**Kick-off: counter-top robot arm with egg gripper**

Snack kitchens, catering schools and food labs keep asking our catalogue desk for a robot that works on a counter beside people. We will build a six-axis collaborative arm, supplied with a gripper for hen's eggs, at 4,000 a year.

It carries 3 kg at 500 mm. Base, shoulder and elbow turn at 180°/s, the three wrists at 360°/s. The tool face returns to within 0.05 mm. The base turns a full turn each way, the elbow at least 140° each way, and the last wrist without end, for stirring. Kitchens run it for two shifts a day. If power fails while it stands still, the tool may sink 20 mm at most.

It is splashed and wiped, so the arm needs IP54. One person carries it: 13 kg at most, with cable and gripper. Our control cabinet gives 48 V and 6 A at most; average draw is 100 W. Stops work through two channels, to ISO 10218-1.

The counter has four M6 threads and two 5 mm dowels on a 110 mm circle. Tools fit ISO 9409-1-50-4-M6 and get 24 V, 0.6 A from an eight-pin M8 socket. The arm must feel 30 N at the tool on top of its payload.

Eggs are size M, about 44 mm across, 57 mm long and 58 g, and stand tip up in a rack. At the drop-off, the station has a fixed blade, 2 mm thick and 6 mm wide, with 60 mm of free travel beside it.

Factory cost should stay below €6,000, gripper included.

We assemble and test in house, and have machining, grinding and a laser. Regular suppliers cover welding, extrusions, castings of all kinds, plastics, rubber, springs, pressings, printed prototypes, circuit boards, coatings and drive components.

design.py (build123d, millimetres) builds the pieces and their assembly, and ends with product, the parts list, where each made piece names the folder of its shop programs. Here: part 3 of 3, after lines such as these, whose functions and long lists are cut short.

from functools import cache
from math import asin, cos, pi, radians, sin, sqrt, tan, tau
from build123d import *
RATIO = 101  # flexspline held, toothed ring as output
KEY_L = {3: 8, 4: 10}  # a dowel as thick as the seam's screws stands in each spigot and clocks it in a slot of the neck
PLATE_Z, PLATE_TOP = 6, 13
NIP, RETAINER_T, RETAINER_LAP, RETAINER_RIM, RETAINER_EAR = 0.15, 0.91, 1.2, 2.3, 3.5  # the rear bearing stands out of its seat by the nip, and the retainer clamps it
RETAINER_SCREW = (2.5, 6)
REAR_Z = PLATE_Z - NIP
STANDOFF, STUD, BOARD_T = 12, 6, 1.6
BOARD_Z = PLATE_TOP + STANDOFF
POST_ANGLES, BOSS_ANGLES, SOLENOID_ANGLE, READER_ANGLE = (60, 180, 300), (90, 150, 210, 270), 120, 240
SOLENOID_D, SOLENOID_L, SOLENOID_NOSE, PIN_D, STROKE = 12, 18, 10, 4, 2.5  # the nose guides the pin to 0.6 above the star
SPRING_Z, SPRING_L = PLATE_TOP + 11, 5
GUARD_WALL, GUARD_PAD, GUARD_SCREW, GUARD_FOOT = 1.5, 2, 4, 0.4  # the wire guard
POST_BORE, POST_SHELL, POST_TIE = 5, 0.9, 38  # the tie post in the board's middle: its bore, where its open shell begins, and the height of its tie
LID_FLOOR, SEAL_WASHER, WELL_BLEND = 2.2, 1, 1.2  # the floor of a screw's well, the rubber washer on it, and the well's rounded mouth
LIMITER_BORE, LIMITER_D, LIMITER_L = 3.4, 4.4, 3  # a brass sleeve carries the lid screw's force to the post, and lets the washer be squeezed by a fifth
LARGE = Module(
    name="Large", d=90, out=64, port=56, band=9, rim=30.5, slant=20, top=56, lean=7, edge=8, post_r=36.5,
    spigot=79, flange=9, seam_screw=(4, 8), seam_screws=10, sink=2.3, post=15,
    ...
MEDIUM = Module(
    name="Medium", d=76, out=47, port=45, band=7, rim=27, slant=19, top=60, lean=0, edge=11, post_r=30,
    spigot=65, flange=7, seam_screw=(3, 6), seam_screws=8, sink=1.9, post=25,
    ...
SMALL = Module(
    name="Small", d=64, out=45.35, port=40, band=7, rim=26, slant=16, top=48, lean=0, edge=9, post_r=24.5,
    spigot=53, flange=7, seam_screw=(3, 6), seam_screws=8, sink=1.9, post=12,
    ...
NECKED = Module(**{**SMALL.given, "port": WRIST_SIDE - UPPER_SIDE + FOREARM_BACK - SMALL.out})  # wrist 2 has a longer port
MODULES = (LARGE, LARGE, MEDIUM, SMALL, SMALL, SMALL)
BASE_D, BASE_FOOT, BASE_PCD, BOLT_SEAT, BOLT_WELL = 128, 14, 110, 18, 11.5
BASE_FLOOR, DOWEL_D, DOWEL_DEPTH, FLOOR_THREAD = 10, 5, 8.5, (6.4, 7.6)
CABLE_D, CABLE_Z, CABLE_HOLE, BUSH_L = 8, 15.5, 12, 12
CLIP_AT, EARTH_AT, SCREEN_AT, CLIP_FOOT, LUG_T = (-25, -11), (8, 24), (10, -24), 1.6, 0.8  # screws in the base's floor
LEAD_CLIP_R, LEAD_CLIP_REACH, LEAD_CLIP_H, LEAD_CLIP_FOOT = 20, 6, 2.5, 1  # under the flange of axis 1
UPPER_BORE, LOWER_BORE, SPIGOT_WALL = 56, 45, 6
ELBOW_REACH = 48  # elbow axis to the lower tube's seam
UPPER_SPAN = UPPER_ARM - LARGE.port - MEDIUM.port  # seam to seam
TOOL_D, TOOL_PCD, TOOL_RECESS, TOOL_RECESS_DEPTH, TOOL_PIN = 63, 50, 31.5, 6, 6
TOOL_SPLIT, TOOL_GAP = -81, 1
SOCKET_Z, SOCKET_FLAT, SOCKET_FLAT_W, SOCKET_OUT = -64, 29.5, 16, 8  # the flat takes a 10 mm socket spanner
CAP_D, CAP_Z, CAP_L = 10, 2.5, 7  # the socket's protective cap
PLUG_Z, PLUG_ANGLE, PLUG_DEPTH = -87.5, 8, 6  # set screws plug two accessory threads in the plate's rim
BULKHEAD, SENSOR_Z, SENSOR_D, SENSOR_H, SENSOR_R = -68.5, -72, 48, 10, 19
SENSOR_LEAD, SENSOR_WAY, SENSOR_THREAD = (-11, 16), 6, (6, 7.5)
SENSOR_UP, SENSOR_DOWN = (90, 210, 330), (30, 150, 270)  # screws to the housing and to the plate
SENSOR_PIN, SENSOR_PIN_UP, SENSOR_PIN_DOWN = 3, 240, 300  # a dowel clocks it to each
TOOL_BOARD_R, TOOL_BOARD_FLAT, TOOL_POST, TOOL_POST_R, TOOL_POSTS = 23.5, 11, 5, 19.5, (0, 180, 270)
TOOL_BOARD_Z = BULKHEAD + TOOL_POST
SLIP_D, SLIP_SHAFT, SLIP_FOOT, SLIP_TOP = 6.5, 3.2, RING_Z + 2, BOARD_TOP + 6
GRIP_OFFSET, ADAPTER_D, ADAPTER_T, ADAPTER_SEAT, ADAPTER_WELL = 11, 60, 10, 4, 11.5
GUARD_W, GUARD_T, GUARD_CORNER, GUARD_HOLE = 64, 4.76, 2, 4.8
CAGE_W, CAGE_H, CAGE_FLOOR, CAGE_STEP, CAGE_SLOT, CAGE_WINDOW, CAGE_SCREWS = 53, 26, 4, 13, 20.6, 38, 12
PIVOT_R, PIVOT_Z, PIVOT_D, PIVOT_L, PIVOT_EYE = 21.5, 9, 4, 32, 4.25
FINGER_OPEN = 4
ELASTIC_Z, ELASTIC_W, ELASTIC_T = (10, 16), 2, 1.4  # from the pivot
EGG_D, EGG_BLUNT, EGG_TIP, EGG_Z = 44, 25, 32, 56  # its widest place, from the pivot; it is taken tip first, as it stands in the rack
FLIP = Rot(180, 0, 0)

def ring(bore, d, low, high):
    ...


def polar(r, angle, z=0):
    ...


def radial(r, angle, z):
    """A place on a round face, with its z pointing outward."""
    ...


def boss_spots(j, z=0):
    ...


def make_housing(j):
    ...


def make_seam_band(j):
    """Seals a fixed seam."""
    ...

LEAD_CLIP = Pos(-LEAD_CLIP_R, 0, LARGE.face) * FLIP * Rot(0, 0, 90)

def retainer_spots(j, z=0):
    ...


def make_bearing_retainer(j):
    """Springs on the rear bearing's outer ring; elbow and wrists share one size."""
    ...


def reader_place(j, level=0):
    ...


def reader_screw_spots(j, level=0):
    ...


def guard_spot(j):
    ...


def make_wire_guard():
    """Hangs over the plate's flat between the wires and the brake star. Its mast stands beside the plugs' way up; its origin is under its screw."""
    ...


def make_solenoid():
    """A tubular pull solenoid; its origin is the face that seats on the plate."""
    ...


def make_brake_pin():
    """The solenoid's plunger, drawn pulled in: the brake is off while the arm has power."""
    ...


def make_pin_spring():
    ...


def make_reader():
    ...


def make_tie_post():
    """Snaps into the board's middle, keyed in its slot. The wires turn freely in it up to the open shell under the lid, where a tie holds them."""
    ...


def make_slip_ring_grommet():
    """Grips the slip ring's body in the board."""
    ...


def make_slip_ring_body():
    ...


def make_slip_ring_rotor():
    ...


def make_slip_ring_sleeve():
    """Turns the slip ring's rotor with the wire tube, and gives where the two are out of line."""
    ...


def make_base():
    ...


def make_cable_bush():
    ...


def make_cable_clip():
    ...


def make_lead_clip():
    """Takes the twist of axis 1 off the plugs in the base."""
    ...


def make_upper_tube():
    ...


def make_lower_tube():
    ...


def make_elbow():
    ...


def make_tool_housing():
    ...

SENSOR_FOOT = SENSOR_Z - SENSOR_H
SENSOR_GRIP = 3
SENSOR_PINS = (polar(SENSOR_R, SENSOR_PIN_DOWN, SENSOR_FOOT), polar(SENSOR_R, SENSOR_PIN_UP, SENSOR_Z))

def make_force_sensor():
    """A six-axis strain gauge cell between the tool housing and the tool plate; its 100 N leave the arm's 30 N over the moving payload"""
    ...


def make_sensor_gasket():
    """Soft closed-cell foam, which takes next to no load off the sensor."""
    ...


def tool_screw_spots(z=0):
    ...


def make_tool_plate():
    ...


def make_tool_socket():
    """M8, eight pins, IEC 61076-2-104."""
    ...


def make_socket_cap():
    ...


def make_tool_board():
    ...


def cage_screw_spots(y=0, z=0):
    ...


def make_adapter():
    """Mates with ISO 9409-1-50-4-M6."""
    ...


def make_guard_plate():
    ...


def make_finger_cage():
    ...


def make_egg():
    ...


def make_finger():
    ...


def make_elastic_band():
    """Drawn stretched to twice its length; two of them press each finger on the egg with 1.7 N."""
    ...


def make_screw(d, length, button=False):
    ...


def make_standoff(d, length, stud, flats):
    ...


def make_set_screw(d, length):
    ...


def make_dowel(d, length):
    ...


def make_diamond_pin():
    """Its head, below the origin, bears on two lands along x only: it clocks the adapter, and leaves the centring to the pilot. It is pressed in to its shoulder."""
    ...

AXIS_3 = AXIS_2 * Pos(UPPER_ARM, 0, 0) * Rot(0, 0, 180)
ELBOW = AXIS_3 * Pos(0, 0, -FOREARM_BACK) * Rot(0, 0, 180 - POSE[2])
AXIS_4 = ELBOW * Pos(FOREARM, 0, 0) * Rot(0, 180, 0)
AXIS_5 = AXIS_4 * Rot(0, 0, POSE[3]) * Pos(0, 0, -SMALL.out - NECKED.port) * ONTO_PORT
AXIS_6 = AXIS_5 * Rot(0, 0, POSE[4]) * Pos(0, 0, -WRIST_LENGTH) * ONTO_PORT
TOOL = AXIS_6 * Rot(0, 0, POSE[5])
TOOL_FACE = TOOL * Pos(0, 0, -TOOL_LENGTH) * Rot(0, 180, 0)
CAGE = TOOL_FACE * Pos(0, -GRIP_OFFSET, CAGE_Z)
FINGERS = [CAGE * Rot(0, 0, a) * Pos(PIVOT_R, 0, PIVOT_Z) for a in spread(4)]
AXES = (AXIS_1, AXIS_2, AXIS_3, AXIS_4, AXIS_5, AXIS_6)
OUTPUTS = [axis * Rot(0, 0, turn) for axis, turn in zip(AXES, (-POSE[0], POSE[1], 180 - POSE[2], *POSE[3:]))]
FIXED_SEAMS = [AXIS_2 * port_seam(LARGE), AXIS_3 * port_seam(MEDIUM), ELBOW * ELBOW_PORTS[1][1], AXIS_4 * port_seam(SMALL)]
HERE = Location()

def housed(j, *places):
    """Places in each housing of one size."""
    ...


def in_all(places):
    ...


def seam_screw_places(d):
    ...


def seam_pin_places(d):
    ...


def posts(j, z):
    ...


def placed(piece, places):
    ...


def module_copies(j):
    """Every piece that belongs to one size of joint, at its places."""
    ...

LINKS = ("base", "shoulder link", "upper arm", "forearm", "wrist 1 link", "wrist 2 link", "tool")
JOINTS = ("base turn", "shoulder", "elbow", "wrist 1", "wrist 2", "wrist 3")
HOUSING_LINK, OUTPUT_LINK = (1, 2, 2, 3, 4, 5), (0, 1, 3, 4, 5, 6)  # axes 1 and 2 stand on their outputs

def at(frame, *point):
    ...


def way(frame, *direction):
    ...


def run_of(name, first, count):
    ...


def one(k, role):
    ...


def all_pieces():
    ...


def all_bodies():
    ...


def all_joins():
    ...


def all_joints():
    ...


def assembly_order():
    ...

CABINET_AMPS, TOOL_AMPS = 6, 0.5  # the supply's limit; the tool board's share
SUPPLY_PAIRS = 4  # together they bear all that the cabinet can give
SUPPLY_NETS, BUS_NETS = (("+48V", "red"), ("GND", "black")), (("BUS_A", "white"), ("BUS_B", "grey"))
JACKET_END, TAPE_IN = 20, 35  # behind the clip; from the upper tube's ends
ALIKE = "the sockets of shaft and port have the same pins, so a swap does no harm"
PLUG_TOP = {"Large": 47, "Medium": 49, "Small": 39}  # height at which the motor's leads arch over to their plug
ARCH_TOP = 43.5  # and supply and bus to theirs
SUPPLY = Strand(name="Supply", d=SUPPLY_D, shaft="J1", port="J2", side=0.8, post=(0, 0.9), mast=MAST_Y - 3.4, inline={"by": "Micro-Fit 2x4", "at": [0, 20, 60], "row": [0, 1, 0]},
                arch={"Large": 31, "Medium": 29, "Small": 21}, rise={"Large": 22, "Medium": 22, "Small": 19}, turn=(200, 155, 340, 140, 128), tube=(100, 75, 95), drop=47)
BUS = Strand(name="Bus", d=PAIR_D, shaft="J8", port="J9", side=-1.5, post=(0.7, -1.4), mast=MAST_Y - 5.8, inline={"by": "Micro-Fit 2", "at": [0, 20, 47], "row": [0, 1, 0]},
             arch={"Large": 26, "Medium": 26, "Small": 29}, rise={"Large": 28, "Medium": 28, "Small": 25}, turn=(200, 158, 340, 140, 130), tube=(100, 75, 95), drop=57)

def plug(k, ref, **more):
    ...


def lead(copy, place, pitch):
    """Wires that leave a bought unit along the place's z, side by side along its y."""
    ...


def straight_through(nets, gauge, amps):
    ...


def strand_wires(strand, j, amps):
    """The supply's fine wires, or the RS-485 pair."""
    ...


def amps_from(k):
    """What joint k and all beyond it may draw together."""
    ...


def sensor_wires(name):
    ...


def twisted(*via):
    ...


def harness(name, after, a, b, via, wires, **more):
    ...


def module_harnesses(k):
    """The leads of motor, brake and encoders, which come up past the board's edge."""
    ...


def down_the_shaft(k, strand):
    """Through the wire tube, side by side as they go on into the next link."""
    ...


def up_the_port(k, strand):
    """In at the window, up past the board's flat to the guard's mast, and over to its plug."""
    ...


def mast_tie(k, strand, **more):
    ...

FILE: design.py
def robot_cable():
    """Clipped and stripped in the base, where its earth core and its screen each end on a screw, and supply and bus each in a plug. The bus is a twisted pair in it."""
    cores = [(net, f"supply.{pin}", colour, 0.25, CABINET_AMPS / SUPPLY_PAIRS) for pin, (net, colour) in enumerate(SUPPLY_PAIRS * SUPPLY_NETS, 1)]
    cores += [(net, f"bus.{pin}", colour, 0.14, 0.05) for pin, (net, colour) in enumerate(BUS_NETS, 1)]
    cores += [("PE", "earth.1", "green-yellow", 0.75, 0.05), ("SCREEN", "screen.1", "black", 0.5, 0.05)]
    lugs = {name: {"on": "Base-1", "by": "ring M4", "at": [*spot, BASE_FLOOR], "out": [0.8, side * 0.6, 0], "row": [0, 0, 1]} for name, spot, side in (("earth", EARTH_AT, -1), ("screen", SCREEN_AT, 1))}
    return {"name": "Robot cable", "after": "Cable clip-1",
            "ends": {"cabinet": {"by": "open", "at": [-120, -40, -39], "out": [0, 0.6, 0.8]}, "a": {"by": "strip", "at": [CLIP_AT[0] + JACKET_END, 0, CABLE_Z], "along": [1, 0, 0]}, **lugs,
                     **{strand.name.lower(): strand.inline | {"out": [1, 0, 0], "mates": f"{strand.name} through base turn.b", "fitted_in_place": True} for strand in (SUPPLY, BUS)}},
            "holds": {"clip": {"by": "Cable clip-1", "at": [CLIP_AT[0], 0, CABLE_Z], "along": [1, 0, 0]}},
            "runs": [["cabinet", 139, [-104, -9, 2], [-BASE_D / 2, 0, CABLE_Z], "clip", JACKET_END, "a"], ["a", 60, [22, 4, CABLE_Z], "earth"], ["a", 60, [23, -4, CABLE_Z], "screen"],
                     twisted("a", 90, [26, 2, 38], "supply"), twisted("a", 80, [22, 8, 30], "bus")],
            "cables": [{"kind": "12x0.25 screened robot cable, twisted pairs, light grey", "d": CABLE_D, "from": "cabinet", "to": "a",
                        "cores": [[net, str(n), str(n), f"{colour} {size} mm2", amps] for n, (net, _, colour, size, amps) in enumerate(cores, 1)]}],
            "wires": [[net, f"a.{n}", end, f"{size} mm2 {colour}", amps] for n, (net, end, colour, size, amps) in enumerate(cores, 1)]}


def pigtail(k, strand, far_end, hold, via, amps):
    """A joint's own lead through its shaft: threaded, pinned, tied and tested with the joint on the bench. Where they take the joint's turn the supply's wires lie loose; the pair stays twisted."""
    (name, _), = hold.items()
    j, post = MODULES[k], AXES[k] * Rot(0, 0, SOLENOID_ANGLE)
    turning = ["post", strand.turn[k], *down_the_shaft(k, strand), *via[:via.index(name) + 1]]
    return {"name": f"{strand.name} through {JOINTS[k]}", "after": f"Tie post-{k + 1}", "ends": {"a": plug(k, strand.shaft, fitted_in_place=True, keyed=ALIKE), "b": far_end},
            "holds": {"post": {"tie": f"Tie post-{k + 1}", "at": at(post, *strand.post, POST_TIE), "along": way(post, 0, 0, 1)}} | hold,
            "runs": [twisted("a", strand.arch[j.name], at(AXES[k], -6, 1 - 1.5 * strand.side, ARCH_TOP), "post"), twisted(*turning) if strand is BUS else turning, twisted(*via[via.index(name):], "b")],
            "wires": strand_wires(strand, j, amps)}


def chain_harnesses(strand):
    """Supply or RS-485 from board to board, through the hollow shafts and the tubes. The flat plugs pass up beside a finished joint's board."""
    def across(k, onward, *between):
        after = f"@{JOINTS[max(k, onward)]} module"
        return pigtail(k, strand, plug(onward, strand.port, keyed=ALIKE, after=after), mast_tie(onward, strand, after=after), [*between, *up_the_port(onward, strand)], amps_from(max(k, onward)))

    under_flange = lambda x, y, down: at(OUTPUTS[0], x + strand.side, y, LARGE.face - down)
    clip = {"by": "Lead clip-1", "after": "Lead clip-1", "at": at(OUTPUTS[0] * LEAD_CLIP, 0, LEAD_CLIP_REACH - strand.side, LEAD_CLIP_H), "along": [0, 1, 0]}
    tapes = {name: {"by": "tape", "on": "Upper tube-1", "at": at(FIXED_SEAMS[0], (UPPER_BORE - strand.d) / 2 - 0.1, 1.5 * strand.side, z), "along": way(FIXED_SEAMS[0], 0, 0, 1)}
             for name, z in (("low", TAPE_IN), ("high", UPPER_SPAN - TAPE_IN))}
    window, flat, mast, rise, top = up_the_port(1, strand)
    first, middle, last = strand.tube
    return [
        pigtail(0, strand, strand.inline | {"out": [-1, 0, 0], "mates": f"Robot cable.{strand.name.lower()}", "after": "@base turn module"}, {"clip": clip},
                [under_flange(0, 0, 12), under_flange(-5, -14, 28), under_flange(-19, -22, 13), "clip", strand.drop, under_flange(-23, 17, 12)], amps_from(0)),
        across(1, 0),
        harness(f"{strand.name} through upper arm", "@upper tube", plug(1, strand.port, keyed=ALIKE), plug(2, strand.port, keyed=ALIKE, after="@elbow module"),
                [rise, top, mast, first, flat, window, "low", middle, "high", last, *up_the_port(2, strand)], strand_wires(strand, LARGE, amps_from(2)),
                holds=tapes | mast_tie(1, strand) | mast_tie(2, strand, after="@elbow module")),
        across(2, 3, at(ELBOW, 12, strand.side, 10), at(ELBOW, ELBOW_REACH, strand.side, 0)),
        across(3, 4),
        across(4, 5),
    ]


def tool_harnesses():
    """Supply and bus through the slip ring of wrist 3, and the leads in the tool flange."""
    def down_to_tool(x, *loop):
        return [at(TOOL, x, 0, SMALL.face + 4), *[at(TOOL, *spot, SMALL.face - 4.5) for spot in loop]]

    body = lambda x: lead("Slip ring body-1", AXIS_6 * Pos(x, 0, SLIP_TOP), 1)
    rotor = lambda x: lead("Slip ring rotor-1", TOOL * Pos(x, 0, SLIP_FOOT) * FLIP, 0.9)
    tool_plug = lambda ref, **more: {"board": "Tool board-1", "ref": ref, **more}
    socket = TOOL * radial(SOCKET_FLAT - 5, 90, SOCKET_Z) * FLIP
    pair = strand_wires(BUS, SMALL, 0)
    return [
        harness("Slip ring supply in", "Slip ring body-1", body(1), plug(5, "J7"), [32, at(AXIS_6, -1, 10, PLUG_TOP["Small"] + 2)], straight_through((("+48V_TOOL", "red"), SUPPLY_NETS[1]), 28, TOOL_AMPS)),
        harness("Slip ring bus in", "Slip ring body-1", body(-1), plug(5, BUS.shaft, keyed=ALIKE), [27, at(AXIS_6, -9, 7, PLUG_TOP["Small"])], pair),
        harness("Slip ring supply out", "Slip ring body-1", rotor(0.8), tool_plug("J1", fitted_in_place=True), [125, *down_to_tool(0.8, (8, 2), (16, -3), (10, -12))], straight_through(SUPPLY_NETS, 28, TOOL_AMPS)),
        harness("Slip ring bus out", "Slip ring body-1", rotor(-0.8), tool_plug("J4", fitted_in_place=True), [120, *down_to_tool(-0.8, (-8, 1), (-18, -3), (-17, -11))], pair),
        harness("Force sensor", "Tool board screw-1", lead("Force sensor-1", TOOL * Pos(*SENSOR_LEAD, SENSOR_Z), 0.8), tool_plug("J3"), [27, at(TOOL, *SENSOR_LEAD, TOOL_BOARD_Z + 4)], sensor_wires("FORCE")),
        harness("Tool socket", "Tool board screw-1", lead("Tool socket-1", socket, 0.8), tool_plug("J2"), [26, at(TOOL, 4, 15, TOOL_BOARD_Z + 6)],
                straight_through(zip(("AI2", "AI3", "DI1", "DI0", "+24V_TOOL", "DO1", "DO0", "GND"), ("white", "brown", "green", "yellow", "grey", "pink", "blue", "red")), 30, 0.6)),
    ]


if __name__ == "__main__":
    large, medium, small = module_copies(LARGE), module_copies(MEDIUM), module_copies(SMALL)
    solenoids = in_all(lambda j: [Rot(0, 0, SOLENOID_ANGLE) * Pos(j.pin_r, 0, PLATE_TOP)])
    retainers = [axis * Pos(0, 0, REAR_Z - RETAINER_T) for axis in AXES]
    assembly = Compound(children=[
        HERE * make_base(),  # Base-1
        *placed(make_housing(LARGE), housed(LARGE)),  # Large housing
        FIXED_SEAMS[0] * make_upper_tube(),  # Upper tube-1
        AXIS_3 * make_housing(MEDIUM),  # Medium housing-1
        ELBOW * make_elbow(),  # Elbow-1
        FIXED_SEAMS[2] * make_lower_tube(),  # Lower tube-1
        *placed(make_housing(SMALL), (AXIS_4, AXIS_6)),  # Small housing
        AXIS_5 * make_housing(NECKED),  # Necked housing-1
        FIXED_SEAMS[0] * make_seam_band(LARGE),  # Large seam band-1
        FIXED_SEAMS[1] * make_seam_band(MEDIUM),  # Medium seam band-1
        *placed(make_seam_band(SMALL), FIXED_SEAMS[2:]),  # Small seam band
        *placed(make_screw(4, 8, True), seam_screw_places(4)),  # Seam screw M4
        *placed(make_screw(3, 6, True), seam_screw_places(3)),  # Seam screw M3
        *placed(make_dowel(4, KEY_L[4]), seam_pin_places(4)),  # Seam pin 4
        *placed(make_dowel(3, KEY_L[3]), seam_pin_places(3)),  # Seam pin 3
        *large["lid"],  # Large lid
        *large["lid gasket"],  # Large lid gasket
        *large["lid post"],  # Large lid post
        *large["flat ring"],  # Large flat ring
        *large["slide ring"],  # Large slide ring
        *large["gear outer ring"],  # Large gear outer ring
        *large["crossed rollers"],  # Large crossed rollers
        *large["flexspline"],  # Large flexspline
        *large["toothed ring"],  # Large toothed ring
        *large["wave generator"],  # Large wave generator
        *large["gear screw"],  # Large gear screw
        *large["output flange"],  # Large output flange
        *large["flange screw"],  # Large flange screw
        *large["wire tube"],  # Large wire tube
        *large["tube grommet"],  # Large tube grommet
        *large["motor shaft"],  # Large motor shaft
        *large["bearing inner"],  # Large bearing inner
        *large["bearing outer"],  # Large bearing outer
        *large["rear bearing inner"],  # Large rear bearing inner
        *large["rear bearing outer"],  # Large rear bearing outer
        *large["steady bearing inner"],  # Large steady bearing inner
        *large["steady bearing outer"],  # Large steady bearing outer
        *large["preload spring"],  # Large preload spring
        *large["shaft seal"],  # Large shaft seal
        *large["stator"],  # Large stator
        *large["rotor"],  # Large rotor
        *large["mounting plate"],  # Large mounting plate
        *large["brake star"],  # Large brake star
        *large["disc spring"],  # Large disc spring
        *large["thrust washer"],  # Large thrust washer
        *large["circlip"],  # Large circlip
        *large["motor encoder ring"],  # Large motor encoder ring
        *large["output encoder ring"],  # Large output encoder ring
        *large["drive board"],  # Large drive board
        *medium["lid"],  # Medium lid
        *medium["lid gasket"],  # Medium lid gasket
        *medium["lid post"],  # Medium lid post
        *medium["flat ring"],  # Medium flat ring
        *medium["slide ring"],  # Medium slide ring
        *medium["gear outer ring"],  # Medium gear outer ring
        *medium["crossed rollers"],  # Medium crossed rollers
        *medium["flexspline"],  # Medium flexspline
        *medium["toothed ring"],  # Medium toothed ring
        *medium["wave generator"],  # Medium wave generator
        *medium["gear screw"],  # Medium gear screw
        *medium["output flange"],  # Medium output flange
        *medium["flange screw"],  # Medium flange screw
        *medium["wire tube"],  # Medium wire tube
        *medium["tube grommet"],  # Medium tube grommet
        *medium["motor shaft"],  # Medium motor shaft
        *medium["bearing inner"],  # Medium bearing inner
        *medium["bearing outer"],  # Medium bearing outer
        *medium["rear bearing inner"],  # Medium rear bearing inner
        *medium["rear bearing outer"],  # Medium rear bearing outer
        *medium["steady bearing inner"],  # Medium steady bearing inner
        *medium["steady bearing outer"],  # Medium steady bearing outer
        *medium["preload spring"],  # Medium preload spring
        *medium["shaft seal"],  # Medium shaft seal
        *medium["stator"],  # Medium stator
        *medium["rotor"],  # Medium rotor
        *medium["mounting plate"],  # Medium mounting plate
        *medium["brake star"],  # Medium brake star
        *medium["disc spring"],  # Medium disc spring
        *medium["thrust washer"],  # Medium thrust washer
        *medium["circlip"],  # Medium circlip
        *medium["motor encoder ring"],  # Medium motor encoder ring
        *medium["output encoder ring"],  # Medium output encoder ring
        *medium["drive board"],  # Medium drive board
        *small["lid"],  # Small lid
        *small["lid gasket"],  # Small lid gasket
        *small["lid post"],  # Small lid post
        *small["flat ring"],  # Small flat ring
        *small["slide ring"],  # Small slide ring
        *small["gear outer ring"],  # Small gear outer ring
        *small["crossed rollers"],  # Small crossed rollers
        *small["flexspline"],  # Small flexspline
        *small["toothed ring"],  # Small toothed ring
        *small["wave generator"],  # Small wave generator
        *small["gear screw"],  # Small gear screw
        *small["output flange"],  # Small output flange
        *small["flange screw"],  # Small flange screw
        *small["wire tube"],  # Small wire tube
        *small["tube grommet"],  # Small tube grommet
        *small["motor shaft"],  # Small motor shaft
        *small["bearing inner"],  # Small bearing inner
        *small["bearing outer"],  # Small bearing outer
        *small["rear bearing inner"],  # Small rear bearing inner
        *small["rear bearing outer"],  # Small rear bearing outer
        *small["steady bearing inner"],  # Small steady bearing inner
        *small["steady bearing outer"],  # Small steady bearing outer
        *small["preload spring"],  # Small preload spring
        *small["shaft seal"],  # Small shaft seal
        *small["stator"],  # Small stator
        *small["rotor"],  # Small rotor
        *small["mounting plate"],  # Small mounting plate
        *small["brake star"],  # Small brake star
        *small["disc spring"],  # Small disc spring
        *small["thrust washer"],  # Small thrust washer
        *small["circlip"],  # Small circlip
        *small["motor encoder ring"],  # Small motor encoder ring
        *small["output encoder ring"],  # Small output encoder ring
        *small["drive board"],  # Small drive board
        *placed(make_solenoid(), solenoids),  # Brake solenoid
        *placed(make_brake_pin(), solenoids),  # Brake pin
        *placed(make_pin_spring(), [place * Pos(0, 0, SPRING_Z - PLATE_TOP) for place in solenoids]),  # Brake pin spring

        *placed(make_reader(), in_all(lambda j: [reader_place(j, 0), reader_place(j, 1)])),  # Encoder reader
        *placed(make_screw(2, 12), in_all(lambda j: map(Pos, reader_screw_spots(j, 2)))),  # Reader screw
        *placed(make_screw(3, 12), in_all(lambda j: map(Pos, boss_spots(j, PLATE_TOP)))),  # Plate screw
        *placed(make_bearing_retainer(LARGE), retainers[:2]),  # Large bearing retainer
        *placed(make_bearing_retainer(SMALL), retainers[2:]),  # Small bearing retainer
        *placed(make_screw(*RETAINER_SCREW, True), in_all(lambda j: [Pos(p) * FLIP for p in retainer_spots(j, REAR_Z - RETAINER_T)])),  # Retainer screw
        *placed(make_wire_guard(), in_all(lambda j: [Pos(guard_spot(j))])),  # Wire guard
        *placed(make_screw(3, 6), in_all(lambda j: [Pos(guard_spot(j)) * Pos(0, 0, GUARD_PAD)])),  # Guard screw
        *placed(make_standoff(3, STANDOFF, STUD, 5.5), in_all(lambda j: posts(j, PLATE_TOP))),  # Board standoff
        *placed(make_tie_post(), [axis * Rot(0, 0, SOLENOID_ANGLE) * Pos(0, 0, BOARD_Z) for axis in AXES[:5]]),  # Tie post
        *placed(ring(LIMITER_BORE, LIMITER_D, 0, LIMITER_L), in_all(lambda j: posts(j, j.post_top))),  # Lid sleeve
        *placed(ring(LIMITER_D, 6, 0, SEAL_WASHER), in_all(lambda j: posts(j, j.post_top + LID_FLOOR))),  # Lid screw seal
        *placed(make_screw(3, 8, True), in_all(lambda j: posts(j, j.post_top + LIMITER_L))),  # Lid screw
        AXIS_6 * make_slip_ring_body(),  # Slip ring body-1
        TOOL * make_slip_ring_rotor(),  # Slip ring rotor-1
        AXIS_6 * Pos(0, 0, BOARD_Z) * make_slip_ring_grommet(),  # Slip ring grommet-1
        TOOL * make_slip_ring_sleeve(),  # Slip ring sleeve-1
        radial(BASE_D / 2, 180, CABLE_Z) * make_cable_bush(),  # Cable bush-1
        Pos(*CLIP_AT, BASE_FLOOR) * make_cable_clip(),  # Cable clip-1
        OUTPUTS[0] * LEAD_CLIP * make_lead_clip(),  # Lead clip-1
        OUTPUTS[0] * LEAD_CLIP * Pos(0, 0, LEAD_CLIP_FOOT) * make_screw(3, 6),  # Lead clip screw-1
        *placed(make_screw(4, 6, True), (Pos(*CLIP_AT, BASE_FLOOR + CLIP_FOOT), Pos(*EARTH_AT, BASE_FLOOR + LUG_T), Pos(*SCREEN_AT, BASE_FLOOR + LUG_T))),  # Base screw
        TOOL * make_tool_housing(),  # Tool housing-1
        TOOL * make_force_sensor(),  # Force sensor-1
        TOOL * Pos(0, 0, TOOL_SPLIT - TOOL_GAP) * make_sensor_gasket(),  # Sensor gasket-1
        TOOL * make_tool_plate(),  # Tool plate-1
        *placed(make_screw(3, 8, True), [TOOL * Pos(polar(SENSOR_R, a, z)) for angles, z in ((SENSOR_DOWN, SENSOR_FOOT + SENSOR_GRIP), (SENSOR_UP, BULKHEAD)) for a in angles]),  # Sensor screw
        *placed(make_dowel(SENSOR_PIN, KEY_L[SENSOR_PIN]), [TOOL * Pos(p) * Pos(0, 0, -KEY_L[SENSOR_PIN] / 2) for p in SENSOR_PINS]),  # Sensor pin
        TOOL * radial(SOCKET_FLAT, 90, SOCKET_Z) * make_tool_socket(),  # Tool socket-1
        TOOL * radial(SOCKET_FLAT + CAP_Z, 90, SOCKET_Z) * make_socket_cap(),  # Socket cap-1
        *placed(make_standoff(2, TOOL_POST, 3, 4), [TOOL * Pos(polar(TOOL_POST_R, a, BULKHEAD)) for a in TOOL_POSTS]),  # Tool standoff
        TOOL * Pos(0, 0, TOOL_BOARD_Z) * make_tool_board(),  # Tool board-1
        *placed(make_screw(2, 4), [TOOL * Pos(polar(TOOL_POST_R, a, TOOL_BOARD_Z + BOARD_T)) for a in TOOL_POSTS]),  # Tool board screw
        *placed(make_set_screw(4, 4), [TOOL * radial(TOOL_D / 2 - 0.2, a, PLUG_Z) for a in (-PLUG_ANGLE, PLUG_ANGLE)]),  # Rim set screw
        TOOL_FACE * make_adapter(),  # Gripper adapter-1
        TOOL_FACE * Pos(0, TOOL_PCD / 2) * make_diamond_pin(),  # Adapter dowel-1
        *placed(make_screw(6, 10), [TOOL_FACE * Pos(p) for p in tool_screw_spots(ADAPTER_SEAT)]),  # Adapter screw
        CAGE * Pos(0, 0, -GUARD_T) * make_guard_plate(),  # Guard plate-1
        CAGE * make_finger_cage(),  # Finger cage-1
        *placed(make_screw(4, 16), [CAGE * Pos(p) for p in cage_screw_spots(0, CAGE_FLOOR)]),  # Cage screw
        *placed(make_finger(), FINGERS),  # Finger
        *placed(make_dowel(PIVOT_D, PIVOT_L), [f * Pos(0, PIVOT_L / 2, 0) * Rot(90, 0, 0) for f in FINGERS]),  # Finger pin
        *placed(make_elastic_band(), [CAGE * Pos(0, 0, PIVOT_Z + z) for z in ELASTIC_Z]),  # Elastic band
        CAGE * Pos(0, 0, PIVOT_Z + EGG_Z) * Rot(0, 0, 45) * make_egg(),  # Egg-1
    ])

    product = {
        "name": "Six-axis collaborative arm, 3 kg, with egg gripper",
        "yearly": 4000,
        "pieces": all_pieces(),
        "bodies": all_bodies(),
        # Glue is retaining compound, or epoxy on the stators. Screws and standoffs that clamp metal or a board go in with medium thread locker; the seats of earth and screen are left bare.
        # The lid screws go in dry, at 0.4 N m, and only once the posts' locker has cured: it cracks PC-ABS.
        # The clutch faces get a film of lithium grease, and each shaft's slip torque is tested before it goes into its joint.
        "joins": all_joins(),
        "joints": all_joints(),
        "couples": [{"follows": f"{name} motor", "drive": name, "ratio": -RATIO if k < 2 else RATIO, "between": [one(k, "wave generator"), one(k, "flexspline" if k < 2 else "toothed ring")], "unit": True}
                    for k, name in enumerate(JOINTS)],
        "drives": [{"joint": name, "by": [one(k, "stator"), one(k, "rotor")], "rated": j.rated, "peak": j.peak, "speed": j.speed, "brake": True} for k, (name, j) in enumerate(zip(JOINTS, MODULES))],
        # The gripper is passive. The arm pushes it over an egg, which opens the flared tips by 0.7 degrees; empty, the fingers close 1 degree, onto their toes.
        # At a friction of 0.6 the egg goes in with 7 N and comes out with 6 N, ten times its weight.
        # To let go, the station's stripper, a fixed blade 2 thick and 6 wide, passes the 14 mm gaps between the fingers, 1 mm over the cage and 4 mm behind the egg's tip (11 behind a blunt end).
        # The arm then draws back 50 mm: the lips leave the shell after 23 mm (28), and the blade runs out past the fingertips.
        "stops": [*[{"joint": f"{name} brake", "at": end, "between": [f"Brake pin-{k + 1}", f"Brake solenoid-{k + 1}"]} for k, name in enumerate(JOINTS) for end in (0, STROKE)],
                  *[{"joint": f"finger {n}", "at": end, "between": [f"Finger-{n}", other]} for n in range(1, 5) for end, other in ((0, "Egg-1"), (FINGER_OPEN, "Finger cage-1"))]],
        "springs": [{"copy": f"Brake pin spring-{k + 1}", "from": [LINKS[HOUSING_LINK[k]], at(place, 0, 0, SPRING_Z + SPRING_L - PLATE_TOP)], "to": [f"{JOINTS[k]} brake pin", at(place, 0, 0, SPRING_Z - PLATE_TOP)]}
                    for k, place in enumerate(solenoids)],
        "bends": [[band, finger] for band in run_of("Elastic band", 0, 2) for finger in run_of("Finger", 0, 4)],
        "tools": [{"on": "Tool plate-1", "at": at(TOOL_FACE), "payload_kg": 3}],
        # Rails: 48 V, 6 A at most, from the cabinet; on each drive board 12 V 0.1 A for the gates and 3.3 V 0.2 A for logic and encoders.
        # The tool board makes 3.3 V 0.1 A for itself and the force sensor, and apart from that 24 V 1 A, of which an electronic fuse gives the socket its rated 0.6 A and 0.75 A at most.
        # The supply runs from board to board on J1 (shaft) and J2 (port), in wires that bear the whole 6 A. Each branch has its fuse: 0.25 A a brake, 1 A the slip ring on J7.
        # RS-485 runs beside it on J8 (shaft) and J9 (port), as a twisted pair of its own from the cabinet to the tool board. The robot cable's screen is bonded to the base.
        # The stop is of category 1: the drives brake, then the cabinet's contactors open. Its braking resistor lies on the arm's side of them, and a suppressor on each board clips the rest.
        # Either processor of a board drops its brake, and the second one cuts the gates' supply: on a stop, a silent bus, a rail outside 40 to 54 V, or when the two disagree.
        # Each motor: its board's bridge, J3. Each brake: Q1 and Q60, J4. Encoders: J5 and J6. Tool socket and force sensor: tool board J2 and J3.
        # Both processors keep the joint's count of turns in flash; without power a joint may be forced by 160 degrees at most.
        "harnesses": [robot_cable(), *chain_harnesses(SUPPLY), *chain_harnesses(BUS), *tool_harnesses(), *[leads for k in range(6) for leads in module_harnesses(k)]],
        "order": assembly_order(),
        "show": [{"move": dict(zip(JOINTS, angles)), "seconds": seconds} for angles, seconds in (
            ((0, -25, -15, 0, 0, 0), 0.8), ((-110, -20, -30, 40, -66, 90), 1.4), ((-110, -5, -30, 55, -66, 90), 0.7),
            ((-60, -45, -75, -20, 30, -100), 1.3), ((0, -15, -5, 0, 0, 0), 1.2), ((0, 0, 0, 0, 0, 0), 0.6))],
        "stands": False,
        "edge": [-1, 0, BASE_D / 2 + 4],  # the cable hangs over the table's edge
        "mounted": ["Base-1"],  # by the user's four M6 bolts
        "spec": {"grams": 11600, "volts": 48, "watts": 100, "ip": 54, "mates": [["Base-1", "PCD 110"], ["Tool plate-1", "PCD 50"]], "loads": [{"on": "Tool plate-1", "newtons": 30, "way": [0, 0, -1]}]},
    }
